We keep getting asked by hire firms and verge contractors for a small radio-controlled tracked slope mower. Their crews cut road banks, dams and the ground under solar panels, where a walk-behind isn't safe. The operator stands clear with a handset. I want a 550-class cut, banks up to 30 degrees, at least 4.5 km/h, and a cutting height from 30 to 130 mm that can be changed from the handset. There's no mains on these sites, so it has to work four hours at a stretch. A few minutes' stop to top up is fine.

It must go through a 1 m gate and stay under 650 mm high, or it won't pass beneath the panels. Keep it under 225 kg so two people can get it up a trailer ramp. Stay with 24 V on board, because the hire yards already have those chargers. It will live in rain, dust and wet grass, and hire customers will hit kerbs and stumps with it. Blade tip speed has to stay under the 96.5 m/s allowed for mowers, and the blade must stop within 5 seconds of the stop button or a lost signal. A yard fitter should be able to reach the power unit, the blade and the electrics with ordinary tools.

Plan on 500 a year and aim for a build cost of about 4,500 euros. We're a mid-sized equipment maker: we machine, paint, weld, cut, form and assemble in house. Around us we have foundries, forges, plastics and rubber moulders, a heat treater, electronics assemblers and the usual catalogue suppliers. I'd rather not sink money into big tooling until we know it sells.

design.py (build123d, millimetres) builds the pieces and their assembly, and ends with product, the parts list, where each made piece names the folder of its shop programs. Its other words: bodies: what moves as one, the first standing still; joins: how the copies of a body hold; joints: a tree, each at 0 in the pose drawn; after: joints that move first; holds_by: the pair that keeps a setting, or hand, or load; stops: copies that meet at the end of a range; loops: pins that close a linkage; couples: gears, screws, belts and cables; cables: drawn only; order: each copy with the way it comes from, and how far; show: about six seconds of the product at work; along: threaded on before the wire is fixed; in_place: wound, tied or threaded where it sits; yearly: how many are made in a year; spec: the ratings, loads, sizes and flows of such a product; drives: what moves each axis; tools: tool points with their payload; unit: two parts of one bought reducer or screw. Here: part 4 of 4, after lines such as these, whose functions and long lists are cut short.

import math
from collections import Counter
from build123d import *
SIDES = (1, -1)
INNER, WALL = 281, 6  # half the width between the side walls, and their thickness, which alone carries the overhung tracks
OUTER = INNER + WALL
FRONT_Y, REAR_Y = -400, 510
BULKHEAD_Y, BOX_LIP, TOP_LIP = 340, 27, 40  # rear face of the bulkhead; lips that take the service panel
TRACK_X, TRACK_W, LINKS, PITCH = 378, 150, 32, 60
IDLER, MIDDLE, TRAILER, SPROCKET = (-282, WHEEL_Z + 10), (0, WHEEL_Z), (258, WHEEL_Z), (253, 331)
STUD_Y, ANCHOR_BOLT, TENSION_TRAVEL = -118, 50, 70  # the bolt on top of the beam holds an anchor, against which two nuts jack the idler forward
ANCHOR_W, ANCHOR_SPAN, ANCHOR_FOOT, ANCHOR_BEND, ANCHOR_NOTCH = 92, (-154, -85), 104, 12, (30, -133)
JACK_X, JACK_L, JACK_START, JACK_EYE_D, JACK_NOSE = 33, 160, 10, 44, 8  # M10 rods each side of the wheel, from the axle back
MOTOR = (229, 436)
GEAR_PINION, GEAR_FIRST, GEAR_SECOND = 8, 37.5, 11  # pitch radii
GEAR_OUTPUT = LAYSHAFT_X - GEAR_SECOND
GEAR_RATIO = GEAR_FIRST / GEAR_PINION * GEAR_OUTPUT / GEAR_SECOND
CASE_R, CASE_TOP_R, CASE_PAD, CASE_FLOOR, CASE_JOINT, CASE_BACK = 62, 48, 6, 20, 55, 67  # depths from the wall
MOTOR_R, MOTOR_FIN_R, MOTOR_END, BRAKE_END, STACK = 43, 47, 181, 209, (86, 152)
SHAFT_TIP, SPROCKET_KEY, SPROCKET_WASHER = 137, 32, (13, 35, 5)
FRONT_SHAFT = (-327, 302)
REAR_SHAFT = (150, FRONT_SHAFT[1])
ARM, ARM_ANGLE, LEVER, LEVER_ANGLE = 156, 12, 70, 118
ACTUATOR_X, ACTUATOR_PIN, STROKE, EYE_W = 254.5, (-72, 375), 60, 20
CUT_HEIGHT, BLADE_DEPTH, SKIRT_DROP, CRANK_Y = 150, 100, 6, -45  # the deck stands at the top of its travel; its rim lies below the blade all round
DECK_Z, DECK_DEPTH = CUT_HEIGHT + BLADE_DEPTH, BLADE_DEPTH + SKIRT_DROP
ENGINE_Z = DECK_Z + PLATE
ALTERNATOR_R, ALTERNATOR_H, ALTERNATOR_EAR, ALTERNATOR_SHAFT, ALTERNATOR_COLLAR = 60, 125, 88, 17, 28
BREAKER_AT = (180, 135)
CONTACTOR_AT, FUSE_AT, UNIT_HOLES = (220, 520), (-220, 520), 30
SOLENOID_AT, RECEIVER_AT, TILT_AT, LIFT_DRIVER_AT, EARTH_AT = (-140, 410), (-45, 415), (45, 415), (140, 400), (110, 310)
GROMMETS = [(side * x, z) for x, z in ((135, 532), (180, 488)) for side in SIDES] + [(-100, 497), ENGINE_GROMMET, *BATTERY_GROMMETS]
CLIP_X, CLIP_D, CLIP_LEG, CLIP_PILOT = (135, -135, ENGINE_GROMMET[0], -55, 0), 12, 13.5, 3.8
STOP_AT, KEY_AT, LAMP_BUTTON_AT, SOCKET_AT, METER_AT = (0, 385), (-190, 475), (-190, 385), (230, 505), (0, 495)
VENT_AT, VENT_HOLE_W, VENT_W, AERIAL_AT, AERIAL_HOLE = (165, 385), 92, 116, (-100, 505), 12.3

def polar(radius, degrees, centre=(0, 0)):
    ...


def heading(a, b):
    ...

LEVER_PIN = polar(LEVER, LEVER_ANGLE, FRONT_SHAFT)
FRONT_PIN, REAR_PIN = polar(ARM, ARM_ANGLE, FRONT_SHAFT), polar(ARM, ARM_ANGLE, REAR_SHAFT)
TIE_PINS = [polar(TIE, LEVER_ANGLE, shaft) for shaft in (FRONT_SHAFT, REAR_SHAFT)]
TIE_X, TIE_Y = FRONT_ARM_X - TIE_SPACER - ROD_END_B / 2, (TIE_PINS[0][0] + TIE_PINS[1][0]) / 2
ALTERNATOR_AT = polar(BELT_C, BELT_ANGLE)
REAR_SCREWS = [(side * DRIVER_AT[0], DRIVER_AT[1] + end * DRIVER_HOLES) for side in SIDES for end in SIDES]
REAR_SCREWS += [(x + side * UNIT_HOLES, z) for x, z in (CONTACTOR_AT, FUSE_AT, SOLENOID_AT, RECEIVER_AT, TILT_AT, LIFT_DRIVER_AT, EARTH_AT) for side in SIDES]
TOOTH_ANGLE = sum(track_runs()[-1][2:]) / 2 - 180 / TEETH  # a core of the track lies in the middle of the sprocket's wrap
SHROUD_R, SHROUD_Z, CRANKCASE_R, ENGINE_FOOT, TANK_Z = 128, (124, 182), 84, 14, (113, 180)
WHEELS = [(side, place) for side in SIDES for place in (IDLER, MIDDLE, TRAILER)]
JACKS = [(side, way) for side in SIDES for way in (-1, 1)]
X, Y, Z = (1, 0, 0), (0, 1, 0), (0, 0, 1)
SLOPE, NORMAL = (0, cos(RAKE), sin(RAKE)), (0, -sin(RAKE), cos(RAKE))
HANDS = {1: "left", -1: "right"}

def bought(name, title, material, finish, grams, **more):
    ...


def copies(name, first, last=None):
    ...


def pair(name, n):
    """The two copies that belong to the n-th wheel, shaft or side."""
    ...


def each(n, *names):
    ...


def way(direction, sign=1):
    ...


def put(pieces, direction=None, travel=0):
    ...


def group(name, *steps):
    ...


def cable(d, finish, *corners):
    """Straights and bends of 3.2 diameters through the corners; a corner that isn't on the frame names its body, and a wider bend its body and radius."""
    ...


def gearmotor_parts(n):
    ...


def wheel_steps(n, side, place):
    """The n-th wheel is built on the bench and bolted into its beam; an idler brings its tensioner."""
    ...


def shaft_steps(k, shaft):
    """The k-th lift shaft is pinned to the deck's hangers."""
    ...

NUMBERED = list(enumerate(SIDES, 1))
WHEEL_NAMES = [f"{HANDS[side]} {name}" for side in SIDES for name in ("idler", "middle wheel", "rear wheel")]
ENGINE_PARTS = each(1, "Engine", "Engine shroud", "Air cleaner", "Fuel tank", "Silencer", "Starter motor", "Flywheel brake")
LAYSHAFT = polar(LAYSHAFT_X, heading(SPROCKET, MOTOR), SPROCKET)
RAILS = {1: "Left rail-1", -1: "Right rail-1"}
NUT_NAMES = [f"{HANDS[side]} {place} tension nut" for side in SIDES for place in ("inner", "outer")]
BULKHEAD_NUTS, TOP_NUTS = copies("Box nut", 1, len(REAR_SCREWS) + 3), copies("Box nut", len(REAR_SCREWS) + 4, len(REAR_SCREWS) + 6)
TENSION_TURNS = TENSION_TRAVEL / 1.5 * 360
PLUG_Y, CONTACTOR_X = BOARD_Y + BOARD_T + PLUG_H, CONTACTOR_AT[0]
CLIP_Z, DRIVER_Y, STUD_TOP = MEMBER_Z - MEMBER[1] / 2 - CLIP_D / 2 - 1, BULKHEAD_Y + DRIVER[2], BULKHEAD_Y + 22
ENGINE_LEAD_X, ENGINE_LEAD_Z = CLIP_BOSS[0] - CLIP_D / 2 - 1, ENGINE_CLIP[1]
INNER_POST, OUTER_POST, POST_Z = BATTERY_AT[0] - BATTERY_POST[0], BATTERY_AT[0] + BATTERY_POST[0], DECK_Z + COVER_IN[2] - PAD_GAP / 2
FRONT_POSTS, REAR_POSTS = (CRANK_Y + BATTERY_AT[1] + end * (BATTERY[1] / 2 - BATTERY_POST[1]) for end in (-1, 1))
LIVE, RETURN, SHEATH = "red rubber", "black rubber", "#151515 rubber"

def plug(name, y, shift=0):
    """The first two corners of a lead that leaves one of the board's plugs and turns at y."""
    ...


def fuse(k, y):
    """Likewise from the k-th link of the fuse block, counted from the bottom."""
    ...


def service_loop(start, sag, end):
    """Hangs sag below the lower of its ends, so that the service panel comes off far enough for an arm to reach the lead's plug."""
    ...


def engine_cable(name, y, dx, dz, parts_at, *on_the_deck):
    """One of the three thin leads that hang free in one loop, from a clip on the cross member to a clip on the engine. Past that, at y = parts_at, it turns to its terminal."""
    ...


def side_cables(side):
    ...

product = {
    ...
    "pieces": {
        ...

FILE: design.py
        **bought("Voltmeter", "panel voltmeter 5 to 30 V, 48 x 29, snap-in", "ABS", "black plastic", 18),
    },
    "bodies": {
        "frame": copies("Side wall", 1, 2),
        **{f"{HANDS[side]} sprocket": each(n, "Output shaft", "Sprocket key", "Sprocket", "Sprocket washer", "Sprocket nut") for n, side in NUMBERED},
        **{f"{HANDS[side]} layshaft": each(n, "Layshaft") for n, side in NUMBERED},
        **{f"{HANDS[side]} rotor": each(n, "Motor rotor") for n, side in NUMBERED},
        **{name: each(n, "Wheel", "Circlip") + pair("Bearing outer ring", n) for n, name in enumerate(WHEEL_NAMES, 1)},
        **{f"{HANDS[side]} idler axle": each(3 * n - 2, "Wheel axle", "Bearing spacer") + pair("Bearing inner ring", 3 * n - 2) + pair("Axle bolt", 3 * n - 2) + pair("Tension eye", n) + pair("Tension rod", n) for n, side in NUMBERED},
        **{name: each(k, "Tension nut") for k, name in enumerate(NUT_NAMES, 1)},
        "front shaft": each(1, "Lift tube", "Tie spacer", "Rod end ball", "Tie bolt") + [c for name in ("Shaft bush", "Bell crank", "Lift lever", "Eye bush", "Rod pin") for c in pair(name, 1)],
        "rear shaft": each(2, "Lift tube", "Tie spacer", "Rod end ball", "Tie bolt") + ["Tie lever-1"] + pair("Shaft bush", 2) + pair("Lift arm", 1),
        "tie rod": ["Tie rod-1"] + pair("Rod end", 1) + pair("Tie nut", 1),
        **{f"{HANDS[side]} actuator": each(n, "Actuator housing", "Actuator motor") for n, side in NUMBERED},
        **{f"{HANDS[side]} rod": each(n, "Actuator rod") for n, side in NUMBERED},
        "deck": each(1, "Deck", "Engine plate", "Baffle", "Alternator", "V-belt", "Belt guard", "Rear flap", "Flap strip", "Battery mat", "Battery cover", "Breaker", "Engine clip screw", "Earth bolt", "Earth nut") + ENGINE_PARTS + ["Cable clip-8"]
        + [c for name, count in (("Battery", 2), ("Battery pad", 2), ("Battery liner", 6), ("Cover nut", 4), ("Cover bolt", 4), ("Breaker nut", 2), ("Breaker screw", 2), ("Baffle bolt", 4)) for c in copies(name, 1, count)]
        + [c for name, count in (("Hanger", 4), ("Hanger pin", 4), ("Hanger nut", 4), ("Engine bolt", 2), ("Alternator bolt", 2), ("Alternator nut", 2), ("Belt guard bolt", 4), ("Deck nut", 12), ("Flap bolt", 4)) for c in copies(name, 1, count)],
        "blade": each(1, "Crankshaft", "Crank key", "Crank pulley", "Blade hub", "Blade", "Blade washer", "Blade bolt") + pair("Blade pin", 1),
        "alternator": each(1, "Alternator rotor", "Alternator key", "Alternator pulley", "Pulley washer", "Pulley bolt"),
    },
    "joins": [
        *[[f"Side wall-{n}", other, "weld"] for n, side in NUMBERED for other in each(1, "Front panel", "Cross member", "Bulkhead", "Box top", f"{HANDS[side].title()} lip") + [RAILS[side]] + each(n, "Shelf", "Small gusset", "Actuator ear", "Actuator boss") + pair("Gusset", n)],
        *[[rail, other, "weld"] for rail in RAILS.values() for other in each(1, "Front panel", "Cross rail")],
        *[[f"Track beam-{n}", other, "weld"] for n, _ in NUMBERED for other in each(n, "Shelf", "Small gusset") + pair("Gusset", n)],
        *[[f"Shelf-{n}", other, "weld"] for n, _ in NUMBERED for other in each(n, "Small gusset") + pair("Gusset", n)],
        *[[f"{a}-{n}", f"{b}-1", "weld"] for n, _ in NUMBERED for a, b in (("Member plug", "Cross member"), ("Guard lug", "Guard"), ("Guard finger", "Guard"), ("Bell crank", "Lift tube"), ("Lift lever", "Lift tube"))],
        *[[arm, "Lift tube-2", "weld"] for arm in pair("Lift arm", 1) + ["Tie lever-1"]],
        ["Box top-1", "Bulkhead-1", "weld"],
        *[[other, "Deck-1", "weld"] for other in copies("Hanger", 1, 4) + ["Engine plate-1"]],
        *[[ring, f"Wheel-{n}", "press"] for n in range(1, 7) for ring in pair("Bearing outer ring", n)],
        *[[f"Circlip-{n}", f"Wheel-{n}", "snap"] for n in range(1, 7)],
        # Bushes, clinch and rivet nuts and grooved pins are oversize as sold, and drawn as they sit
        *[[bush, f"Lift tube-{n}", "press"] for n in (1, 2) for bush in pair("Shaft bush", n)],
        *[[bush, arm, "press"] for bush, arm in zip(pair("Eye bush", 1), pair("Bell crank", 1))],
        *[[pin, "Blade hub-1", "press"] for pin in pair("Blade pin", 1)],
        *[[nut, RAILS[side], "press"] for n, side in NUMBERED for nut in pair("Rail nut", n)],
        *[[nut, "Deck-1", "press"] for nut in copies("Deck nut", 1, 12) + pair("Breaker nut", 1)],
        *[[nut, "Battery cover-1", "press"] for nut in copies("Cover nut", 1, 4)],
        *[[nut, "Bulkhead-1", "press"] for nut in BULKHEAD_NUTS + copies("Standoff", 1, 6)],
        *[[nut, "Box top-1", "press"] for nut in TOP_NUTS],
        *[[ring, "Bulkhead-1", "snap"] for ring in copies("Grommet", 1, len(GROMMETS))],
        *[[unit, "Service panel-1", "snap"] for unit in each(1, "Voltmeter", "Vent")],
        ["Panel gasket-1", "Service panel-1", "glue"], *[[pad, "Battery cover-1", "glue"] for pad in pair("Battery pad", 1) + copies("Battery liner", 1, 6)],  # self-adhesive
    ],
    "joints": [
        *[{"name": f"{HANDS[side]} {name}", "type": "hinge", "on": "frame", "moves": f"{HANDS[side]} {body}", "at": [side * x, *place], "axis": X}
          for side in SIDES for name, body, x, place in (("track", "sprocket", TRACK_X, SPROCKET), ("layshaft", "layshaft", INNER - CASE_FLOOR, LAYSHAFT), ("rotor", "rotor", INNER - STACK[0], MOTOR))],
        # To slacken a track: loosen the idler's two bolts and run both nuts forward along their rods. Run back, they jack the idler through its whole travel.
        # The taut track ends the travel forward; slot and rods have 13 more for a track that has worn, which the ranges leave out
        *[{"name": name, "type": "screw", "on": f"{HANDS[side]} idler axle", "moves": name, "at": [side * (TRACK_X + k * JACK_X), ANCHOR_SPAN[0], IDLER[1]], "axis": way(Y, -1), "pitch": 1.5, "range": [0, TENSION_TURNS]}
          for name, (side, k) in zip(NUT_NAMES, JACKS)],
        *[{"name": f"{HANDS[side]} tension", "type": "slide", "on": "frame", "moves": f"{HANDS[side]} idler axle", "at": [side * TRACK_X, *IDLER], "axis": Y, "range": [0, TENSION_TRAVEL],
           "after": {name: TENSION_TURNS for name in NUT_NAMES[2 * n - 2:2 * n]}, "holds_by": [f"Axle bolt-{6 * n - 5}", f"Track beam-{n}"]} for n, side in NUMBERED],
        *[{"name": name, "type": "hinge", "on": f"{name} axle" if place == IDLER else "frame", "moves": name, "at": [side * TRACK_X, *place], "axis": X} for name, (side, place) in zip(WHEEL_NAMES, WHEELS)],
        {"name": "front shaft", "type": "hinge", "on": "frame", "moves": "front shaft", "at": [0, *FRONT_SHAFT], "axis": X},
        {"name": "rear shaft", "type": "hinge", "on": "frame", "moves": "rear shaft", "at": [0, *REAR_SHAFT], "axis": X},
        {"name": "tie rod", "type": "hinge", "on": "front shaft", "moves": "tie rod", "at": [TIE_X, *TIE_PINS[0]], "axis": X},
        {"name": "deck", "type": "hinge", "on": "front shaft", "moves": "deck", "at": [0, *FRONT_PIN], "axis": X},
        *[{"name": f"{HANDS[side]} actuator", "type": "hinge", "on": "frame", "moves": f"{HANDS[side]} actuator", "at": [side * ACTUATOR_X, *ACTUATOR_PIN], "axis": X} for side in SIDES],
        *[{"name": f"{HANDS[side]} lift", "type": "slide", "on": f"{HANDS[side]} actuator", "moves": f"{HANDS[side]} rod", "at": [side * ACTUATOR_X, *LEVER_PIN], "axis": [0, *polar(1, heading(ACTUATOR_PIN, LEVER_PIN))], "range": [-STROKE, 0]} for side in SIDES],
        {"name": "blade", "type": "hinge", "on": "deck", "moves": "blade", "at": [0, CRANK_Y, ENGINE_Z], "axis": way(Z, -1)},
        {"name": "alternator", "type": "hinge", "on": "deck", "moves": "alternator", "at": [ALTERNATOR_AT[0], CRANK_Y + ALTERNATOR_AT[1], DECK_Z], "axis": way(Z, -1)},
    ],
    "stops": [{"joint": f"{HANDS[side]} tension", "at": TENSION_TRAVEL, "between": [f"Tension nut-{2 * n}", f"Tension anchor-{n}"]} for n, side in NUMBERED],
    "loops": [
        {"between": ["tie rod", "rear shaft"], "at": [TIE_X, *TIE_PINS[1]], "axis": X},
        {"between": ["rear shaft", "deck"], "type": "slot", "along": [0, *polar(1, ARM_ANGLE)], "at": [0, *REAR_PIN], "axis": X},
        *[{"between": [f"{HANDS[side]} rod", "front shaft"], "at": [side * ACTUATOR_X, *LEVER_PIN], "axis": X} for side in SIDES],
    ],
    "couples": [
        *[{"follows": f"{HANDS[side]} rotor", "drive": f"{HANDS[side]} layshaft", "ratio": -GEAR_FIRST / GEAR_PINION, "between": each(n, "Motor rotor", "Layshaft"), "unit": True} for n, side in NUMBERED],
        *[{"follows": f"{HANDS[side]} layshaft", "drive": f"{HANDS[side]} track", "ratio": -GEAR_OUTPUT / GEAR_SECOND, "between": each(n, "Layshaft", "Output shaft"), "unit": True} for n, side in NUMBERED],
        *[{"follows": WHEEL_NAMES[k - 1], "drive": f"{HANDS[side]} track", "between": [f"Wheel-{k}", f"Sprocket-{n}"], "belt": f"Track-{n}"} for n, side in NUMBERED for k in range(3 * n - 2, 3 * n + 1)],
        {"follows": "alternator", "drive": "blade", "between": ["Alternator pulley-1", "Crank pulley-1"], "belt": "V-belt-1"},
    ],
    "drives": [
        *[{"joint": f"{HANDS[side]} track", "by": each(n, "Motor stator", "Motor rotor"), "rated": 66, "peak": 130, "speed": 3000 * 6 / GEAR_RATIO, "brake": True} for n, side in NUMBERED],
        *[{"joint": f"{HANDS[side]} lift", "by": each(n, "Actuator housing", "Actuator rod"), "rated": 1500, "peak": 1800, "speed": 6, "brake": True} for n, side in NUMBERED],  # no brake but a screw that locks itself
        {"joint": "blade", "by": ["Engine-1", "Crankshaft-1"], "rated": 14, "peak": 15, "speed": 3200 * 6, "brake": True},  # a petrol engine at governed speed; its brake and drag, 7 N m, stop 0.05 kg m2 in 2.4 s
    ],
    "tools": [{"on": "Blade-1", "at": [0, CRANK_Y, CUT_HEIGHT], "payload_kg": 0}],
    # Supply rails
    #   24 V, 200 A: two 12 V batteries in series, through their breaker to the fuse block's bus bar; 35 mm2. Charged by the alternator (70 A) or the socket (10 A).
    #   Minus: battery, engine's earth bolt, earth bar; 35 mm2. The bar bonds the frame, and the board's mounting holes carry no current.
    #   24 V switched, 200 A: 200 A link and 250 A contactor by 35 mm2; from there 16 mm2 to each motor driver and back, and 2.5 mm2 to the lift driver.
    #   24 V control, 5 A: 10 A link, control board with a fuse of 5 A. The coils of contactor, starter solenoid and flywheel brake draw their current through the key switch and the stop button.
    #   5 V, 1 A: the board's converter, for its processor, the receiver and the tilt sensor.
    # Consumers
    #   Track motors, 50 A (100 A peak): own driver, phase cable of 3 x 10 mm2. Hall sensors and brakes: the same driver, one cable of seven cores.
    #   Actuators, 3 A each: a channel each of the lift driver, which keeps them within 0.3 mm by their Hall pulses and stops both if one stops; six cores each.
    #   Drivers' inputs, receiver, tilt sensor, stop button, key switch, lamp button, voltmeter: signal plugs of the board. The aerial stands outside, on a coax lead.
    #   Lamps, 0.5 A, solenoid and contactor coils, ignition, flywheel brake, the alternator's field and speed: power plugs of the board, two cores each.
    #   The board's plugs differ in series or number of ways wherever their pin-outs differ.
    #   Starter, 100 A: 100 A link, solenoid, starter cable; it and the alternator return through the engine's earth bolt.
    # The blade comes first: the board cuts the alternator's field when the engine droops under 3000 rpm, and slows the tracks when the batteries sag.
    # It ramps the tracks at 0.5 m/s2, and past 33 degrees of pitch or roll it stops the blade and lets the machine only creep downhill.
    "cables": [
        cable(11, LIVE, (INNER_POST, FRONT_POSTS, POST_Z, "deck"), (INNER_POST, REAR_POSTS, POST_Z, "deck")),
        cable(11, LIVE, *[(*corner, "deck") for corner in ((OUTER_POST + 8, FRONT_POSTS, POST_Z), (OUTER_POST + 13, REAR_POSTS, POST_Z), (OUTER_POST + 13, 90, POST_Z), (BREAKER_AT[0] + 13, 90, 288))]),
        cable(11, RETURN, *[(*corner, "deck") for corner in ((OUTER_POST, REAR_POSTS, POST_Z), (OUTER_POST, 56, POST_Z), (88, 56, POST_Z), (88, 56, 274), (88, 12, 274))]),
        cable(11, LIVE, *fuse(5, 412), (182, 412, 550), (CONTACTOR_X - 2, 408, 534)),
        cable(8, LIVE, (CONTACTOR_X, 404, 509), (CONTACTOR_X, 432, 509), (260, 432, 420), (260, DRIVER_Y, 420)),
        cable(8, LIVE, (CONTACTOR_X, 404, 509), (CONTACTOR_X, 446, 509), (-260, 446, 509), (-260, 446, 420), (-260, DRIVER_Y, 420)),
        cable(8, RETURN, (122, STUD_TOP, 323), (122, 446, 323), (240, 446, 400), (240, DRIVER_Y, 400)),
        cable(8, RETURN, (98, STUD_TOP, 297), (98, 440, 297), (-240, 440, 297), (-240, 440, 400), (-240, DRIVER_Y, 400)),

        cable(3.5, LIVE, (CONTACTOR_X, 404, 505), (CONTACTOR_X, 437, 500), (152, 440, 440), (152, 400, 400), (152, BULKHEAD_Y + 24, 400)),
        cable(3.5, RETURN, (152, BULKHEAD_Y + 24, 380), (152, 385, 380), (126, 385, 327), (126, STUD_TOP, 327)),
        cable(3.5, LIVE, *fuse(4, 389), (-190, 389, 535), *plug("supply", 389, -2.5)[::-1]),
        cable(3.5, RETURN, (119, STUD_TOP, 297), (119, 384, 297), (0, 384, 447), *plug("supply", 384, 2.5)[::-1]),
        cable(3.5, LIVE, *fuse(1, 456), (-150, 456, 530), (226, 456, 530), (226, 456, 505), (226, REAR_Y - 38, 505)),
        cable(3.5, RETURN, (125, STUD_TOP, 297), (125, 456, 297), (234, 456, 440), (234, 456, 505), (234, REAR_Y - 38, 505)),
        *side_cables(1), *side_cables(-1),
        cable(4, SHEATH, *plug("contactor", 387), (CONTACTOR_X, 387, 465), (CONTACTOR_X, 387, 498)),
        cable(3.5, SHEATH, *plug("solenoid", 378), (-80, 378, 435), (-122.5, 365, 420)),
        cable(4, SHEATH, *plug("receiver", 400), (RECEIVER_AT[0] + 12, 400, RECEIVER_AT[1]), (RECEIVER_AT[0] + 12, BULKHEAD_Y + 16, RECEIVER_AT[1])),
        cable(3, SHEATH, (RECEIVER_AT[0] - 12, BULKHEAD_Y + 16, RECEIVER_AT[1]), *service_loop((RECEIVER_AT[0] - 12, 478, RECEIVER_AT[1]), 45, (AERIAL_AT[0], 478, AERIAL_AT[1])), (AERIAL_AT[0], REAR_Y - 14, AERIAL_AT[1])),
        cable(3.5, SHEATH, *plug("tilt sensor", 400), (TILT_AT[0], 400, TILT_AT[1]), (TILT_AT[0], BULKHEAD_Y + 14, TILT_AT[1])),
        cable(3, SHEATH, *plug("lift driver", 380), (LIFT_DRIVER_AT[0], 380, 427), (LIFT_DRIVER_AT[0], BULKHEAD_Y + 24, 427)),
        cable(4, SHEATH, *plug("stop", 471), *service_loop((-30, 471, 440), 40, (STOP_AT[0] + 5, 471, STOP_AT[1] - 13))),
        cable(3, SHEATH, *plug("voltmeter", 462), *service_loop((44, 462, 470), 65, (14, 476, METER_AT[1])), (14, REAR_Y - 20, METER_AT[1])),
        cable(4, SHEATH, *plug("lamp button", 455), (LAMP_BUTTON_AT[0], 455, LAMP_BUTTON_AT[1]), (LAMP_BUTTON_AT[0], REAR_Y - 38, LAMP_BUTTON_AT[1])),
        cable(4, SHEATH, *plug("key", 464), *service_loop((-155, 464, 470), 50, (KEY_AT[0], 458, KEY_AT[1])), (KEY_AT[0], REAR_Y - 38, KEY_AT[1])),
        cable(7, LIVE, *fuse(3, 436), (SOLENOID_AT[0], 436, 420), (SOLENOID_AT[0], BULKHEAD_Y + 46, 420)),
        # These hang in loops, for the deck's travel
        cable(11, LIVE, (BREAKER_AT[0] - 17, 90, 284, "deck"), (110, 90, 270, "deck"), (110, 150, 262, "deck"), (150, 250, 266), (-60, 250, 300), (-60, 300, 335), (-60, 400, 335), (-140, 400, 510), (FUSE_AT[0] + 19, 380, 505)),
        cable(11, RETURN, (76, 12, 274, "deck"), (70, 100, 264, "deck"), (70, 150, 262, "deck"), (110, 225, 266), (-100, 215, 290), (-100, 290, 335), (-100, 425, 335), (98, 425, 323), (98, STUD_TOP, 323)),
        cable(7, LIVE, (SOLENOID_AT[0], BULKHEAD_Y + 46, 400), (SOLENOID_AT[0], 415, 400), (-102, 415, 501), (-102, 305, 501), (0, 275, 451), (0, 215, CLIP_Z), (0, 124, CLIP_Z), (0, 124, 335), (90, 124, 325), (90, 124, 283), (-27, 124, 290, "deck"), (-27, 92, 290, "deck")),
        cable(7, LIVE, *fuse(2, 419), (-99, 419, 493), (-99, 312, 493), (-56, 280, 420), (-56, 230, CLIP_Z), (-56, 122, CLIP_Z), (-56, 122, 285), (-178, 122, 285), (-240, 130, 330), (-178, 134, 350, "deck"), (-178, 105.5, 350, "deck")),
        # These three are taped into one loom, thick enough at both clips to be gripped; the tape is left out
        engine_cable("ignition", 374, 3, -2, -26, (-102, -50, ENGINE_LEAD_Z - 2), (-102, -50, ENGINE_Z + SHROUD_Z[0])),
        engine_cable("alternator", 374, -3, -2, -29, (-137, -29, ENGINE_LEAD_Z - 2), (-137, -29, 400), (-165, 45, 400), (-165, 45, DECK_Z + ALTERNATOR_H)),  # with slack for the alternator's swing
        engine_cable("engine brake", 386, 0, 3, -22, (-114, -42, ENGINE_LEAD_Z + 3), (-102, -61, 350)),
    ],
    "order": [
        # The frame is welded up in a fixture and then powder coated, as are the guard, the lift shafts and the deck
        put(["Side wall-2"]),
        group("cross member", put(["Cross member-1"]), *[put(each(n, "Member plug"), way(X, side), 15) for n, side in NUMBERED]),
        put(["@cross member"], Z, 200), put(["Front panel-1"], way(Y, -1), 100),
        group("bulkhead", put(["Bulkhead-1"]), put(BULKHEAD_NUTS, way(Y, -1), 10), put(copies("Standoff", 1, 6), way(Y, -1), 15)),
        put(["@bulkhead"], Y, 250),
        put(["Side wall-1"], X, 60), *[put(each(n, "Member bolt"), way(X, side), 25) for n, side in NUMBERED],
        put(each(1, "Left lip", "Right lip"), Y, 60), group("box top", put(["Box top-1"]), put(TOP_NUTS, way(Y, -1), 10)), put(["@box top"], Z, 60),
        group("rails", put([RAILS[-1]]), put(["Cross rail-1"], X, 40), put([RAILS[1]], X, 40)), put(["@rails"], NORMAL, 150),
        *[step for n, side in NUMBERED for step in (
            put(each(n, "Shelf"), way(X, side), 60), put(each(n, "Track beam"), way(X, side), 80), put(pair("Gusset", n) + each(n, "Small gusset"), (side, 0, 1), 120),
            put(each(n, "Actuator boss"), way(X, -side), 60), put(each(n, "Actuator ear"), way(X, -side), 60))],
        put(copies("Grommet", 1, len(GROMMETS)), Y, 15), *[put(pair("Rail nut", n), way(X, -side), 20) for n, side in NUMBERED],
        # Wheels and drives
        *[step for n, (side, place) in enumerate(WHEELS, 1) for step in wheel_steps(n, side, place)],
        *[step for n, side in NUMBERED for step in (
            {"put": gearmotor_parts(n), "path": [[-side * (SHAFT_TIP + 1), 0, 0], [0, 0, -420]]}, put(copies("Gearbox bolt", 4 * n - 3, 4 * n), way(X, side), 25))],
        put(copies("Cable clip", 1, len(CLIP_X)), way(Z, -1), 20), put(copies("Clip screw", 1, len(CLIP_X)), way(Z, -1), 15),
        *[step for n, side in NUMBERED for step in (put(each(len(CLIP_X) + n, "Cable clip"), way(X, -side), 20), put(each(n, "Ear screw"), way(X, -side), 25), put(each(n, "Ear nut"), way(X, side), 15))],
        group("guard", put(["Guard-1"]), *[put(each(n, "Guard lug"), way(X, side), 20) for n, side in NUMBERED], put(pair("Guard finger", 1), Y, 30)),
        {"put": ["@guard"], "path": [way(SLOPE, -200), [0, 0, -450]]}, *[put(each(n, "Guard screw"), way(X, side), 15) for n, side in NUMBERED],
        # Deck lift
        *[step for n, side in NUMBERED for step in (put(each(n, "Actuator housing", "Actuator motor", "Actuator rod"), way(Z, -1), 320), put(each(n, "Actuator pin"), way(X, -side), 45))],
        *[group(name, put(each(k, "Lift tube")), *[put(each(n, arm), way(X, side), 110) for n, side in NUMBERED for arm in arms], *more,
                *[put(each(2 * k - 2 + n, "Shaft bush"), way(X, side), 22) for n, side in NUMBERED])
          for k, name, arms, more in ((1, "front shaft", ("Bell crank", "Lift lever"), [put(each(n, "Eye bush"), way(X, -side), 12) for n, side in NUMBERED]), (2, "rear shaft", ("Lift arm",), [put(["Tie lever-1"], X, 60)]))],
        *[group(f"rod end {n}", put(each(n, "Rod end", "Rod end ball")), put(each(n, "Tie nut"), way(Y, side), 30)) for n, side in NUMBERED],
        group("tie rod", put(["Tie rod-1"]), *[put([f"@rod end {n}"], way(Y, -side), 25) for n, side in NUMBERED]),
        # The deck is built on a bench and raised into the frame
        group("deck", put(["Deck-1"]), put(copies("Deck nut", 1, 8), Z, 10), put(copies("Deck nut", 9, 12), way(Y, -1), 10), put(pair("Breaker nut", 1), way(Z, -1), 10), put(copies("Hanger", 1, 4) + ["Engine plate-1"], Z, 30),
              put(["Baffle-1"], way(Z, -1), 120), put(copies("Baffle bolt", 1, 4), way(Z, -1), 25), *shaft_steps(1, "@front shaft"),
              put(each(1, "Battery mat", "Breaker"), Z, 60), put(pair("Breaker screw", 1), Z, 50), *[put(each(n, "Battery"), Z, 120) for n in (1, 2)],
              group("battery cover", put(["Battery cover-1"]), put(copies("Cover nut", 1, 4), Z, 10), put(pair("Battery pad", 1) + copies("Battery liner", 1, 6), way(Z, -1), 120)), put(["@battery cover"], Z, 130), put(copies("Cover bolt", 1, 4), way(Z, -1), 20),
              put(ENGINE_PARTS + ["Crankshaft-1"], Z, 120), put(["Cable clip-8"], way(X, -1), 20), put(["Engine clip screw-1"], way(X, -1), 15),
              put(each(1, "Alternator", "Alternator rotor"), Z, 150), put(pair("Engine bolt", 1) + ["Earth bolt-1"] + pair("Alternator bolt", 1), way(Z, -1), 45), put(pair("Alternator nut", 1), Z, 20), put(["Earth nut-1"], Z, 25),
              put(each(1, "Crank key", "Alternator key"), X, 12),
              group("belt drive", put(each(1, "Crank pulley", "Alternator pulley")), {"put": ["V-belt-1"], "in_place": "wound"}), put(["@belt drive"], way(Z, -1), 100),  # the endless belt is laid over the pulleys
              put(["Pulley washer-1"], way(Z, -1), 20), put(["Pulley bolt-1"], way(Z, -1), 30), put(["Belt guard-1"], way(Z, -1), 110), put(copies("Belt guard bolt", 1, 4), way(Z, -1), 20),
              group("hub", put(["Blade hub-1"]), put(pair("Blade pin", 1), way(Z, -1), 15)), put(["@hub"], way(Z, -1), 70),
              put(["Blade-1"], way(Z, -1), 40), put(["Blade washer-1"], way(Z, -1), 20), put(["Blade bolt-1"], way(Z, -1), 50),
              put(["Rear flap-1"], Y, 20), put(["Flap strip-1"], Y, 20), put(copies("Flap bolt", 1, 4), Y, 20), *shaft_steps(2, "@rear shaft"),
              put(["@tie rod"], Z, 200), put(pair("Tie spacer", 1), Z, 50), put(pair("Tie bolt", 1), way(X, -1), 35)),
        put(["@deck"], way(Z, -1), 420), put(pair("Lift axle", 1), X, 2 * OUTER + 10),
        *[put(each(n, name) + each(n + 2, name), way(X, side), 50) for name in ("Lift stud", "Lift washer", "Lift nut") for n, side in NUMBERED],
        *[put(each(n, "Rod pin"), way(X, -side), 120) for n, side in NUMBERED],
        *[step for n, side in NUMBERED for step in (
            put(each(n, "Sprocket key"), (0, *polar(1, TOOTH_ANGLE)), 15), put(each(n, "Sprocket"), way(X, side), 70),
            put(each(n, "Sprocket washer"), way(X, side), 30), put(each(n, "Sprocket nut"), way(X, side), 30))],
        # Four screws free the hood, for the air cleaner, the plug, or to lift out the engine
        put(["Hood-1"], NORMAL, 80),
        *[{"put": each(2 * n - 1, "Hood screw"), "path": [way(X, -20 * side), way(NORMAL, -30), way(SLOPE, -180)]} for n, side in NUMBERED],
        *[{"put": each(2 * n, "Hood screw"), "path": [way(X, -20 * side), way(SLOPE, 60), way(NORMAL, 150)]} for n, side in NUMBERED],
        # Lamps
        *[step for n, side in NUMBERED for step in (
            put(each(n, "Lamp bracket"), way(SLOPE, -1), 90), put(each(n, "Lamp washer"), NORMAL, 10), put(each(n, "Lamp screw"), NORMAL, 20), put(each(n, "Lamp nut"), way(NORMAL, -1), 15),
            put(each(n, "Lamp body", "Lamp lens"), way(SLOPE, -1), 90), put(each(n, "Tilt screw"), way(X, -1), 25), put(each(n, "Tilt nut"), X, 15))],
        # Electrics
        *[{"put": [unit], "path": [[0, 20, 0], [-side * 30, 0, -50], [0, 200, 0]]} for side, unit in zip(SIDES, each(1, "Contactor", "Fuse block"))], {"put": ["Control board-1"], "path": [[0, 20, 0], [0, 0, -10], [0, 200, 0]]},
        *[{"put": each(n, "Motor driver"), "path": [[0, 20, 0], [-side * 20, 0, 0], [0, 200, 0]]} for n, side in NUMBERED],
        put(each(1, "Starter solenoid", "Receiver", "Tilt sensor", "Lift driver"), Y, 200), {"put": ["Earth bar-1"], "path": [[0, 20, 0], [0, 0, 30], [0, 200, 0]]},
        put(copies("Board screw", 1, 6), Y, 200), put(copies("Unit screw", 1, len(REAR_SCREWS)), Y, 200),
        group("service panel", put(["Service panel-1"]), put(each(1, "Stop button body", "Stop button head"), Y, 20), put(each(1, "Key switch", "Lamp button", "Charging socket", "Voltmeter", "Vent", "Aerial"), Y, 45),
              put(copies("Panel nut", 1, 3) + each(1, "Stop button nut", "Aerial nut", "Panel gasket"), way(Y, -1), 50), put(["Stop button contacts-1"], way(Y, -1), 20)),
        put(["@service panel"], Y, 60), put(copies("Panel screw", 1, 6), Y, 15),
        *[put(each(n, "Track"), way(X, side), 200) for n, side in NUMBERED],
    ],
    "show": [
        {"light": True, "seconds": 0.5},
        {"move": {"left lift": -STROKE * 0.8, "blade": 720}, "seconds": 1.5},
        {"move": {"left track": 360, "right track": 360, "blade": 2160}, "seconds": 2, "steady": True},
        {"move": {"left track": 540, "right track": 180, "blade": 2880}, "seconds": 1, "steady": True},
        {"move": {"left lift": 0, "blade": 3600}, "seconds": 1.5},
    ],
    "spec": {
        "grams": 203000, "volts": 24,
        "size": [952, 906, 570],
        "loads": [{"joint": f"{HANDS[side]} track", "newton_metres": 130} for side in SIDES] + [{"joint": "blade", "newton_metres": 14}, {"joint": "alternator", "newton_metres": 6.4}],  # each at its most; they share the engine
    },
}
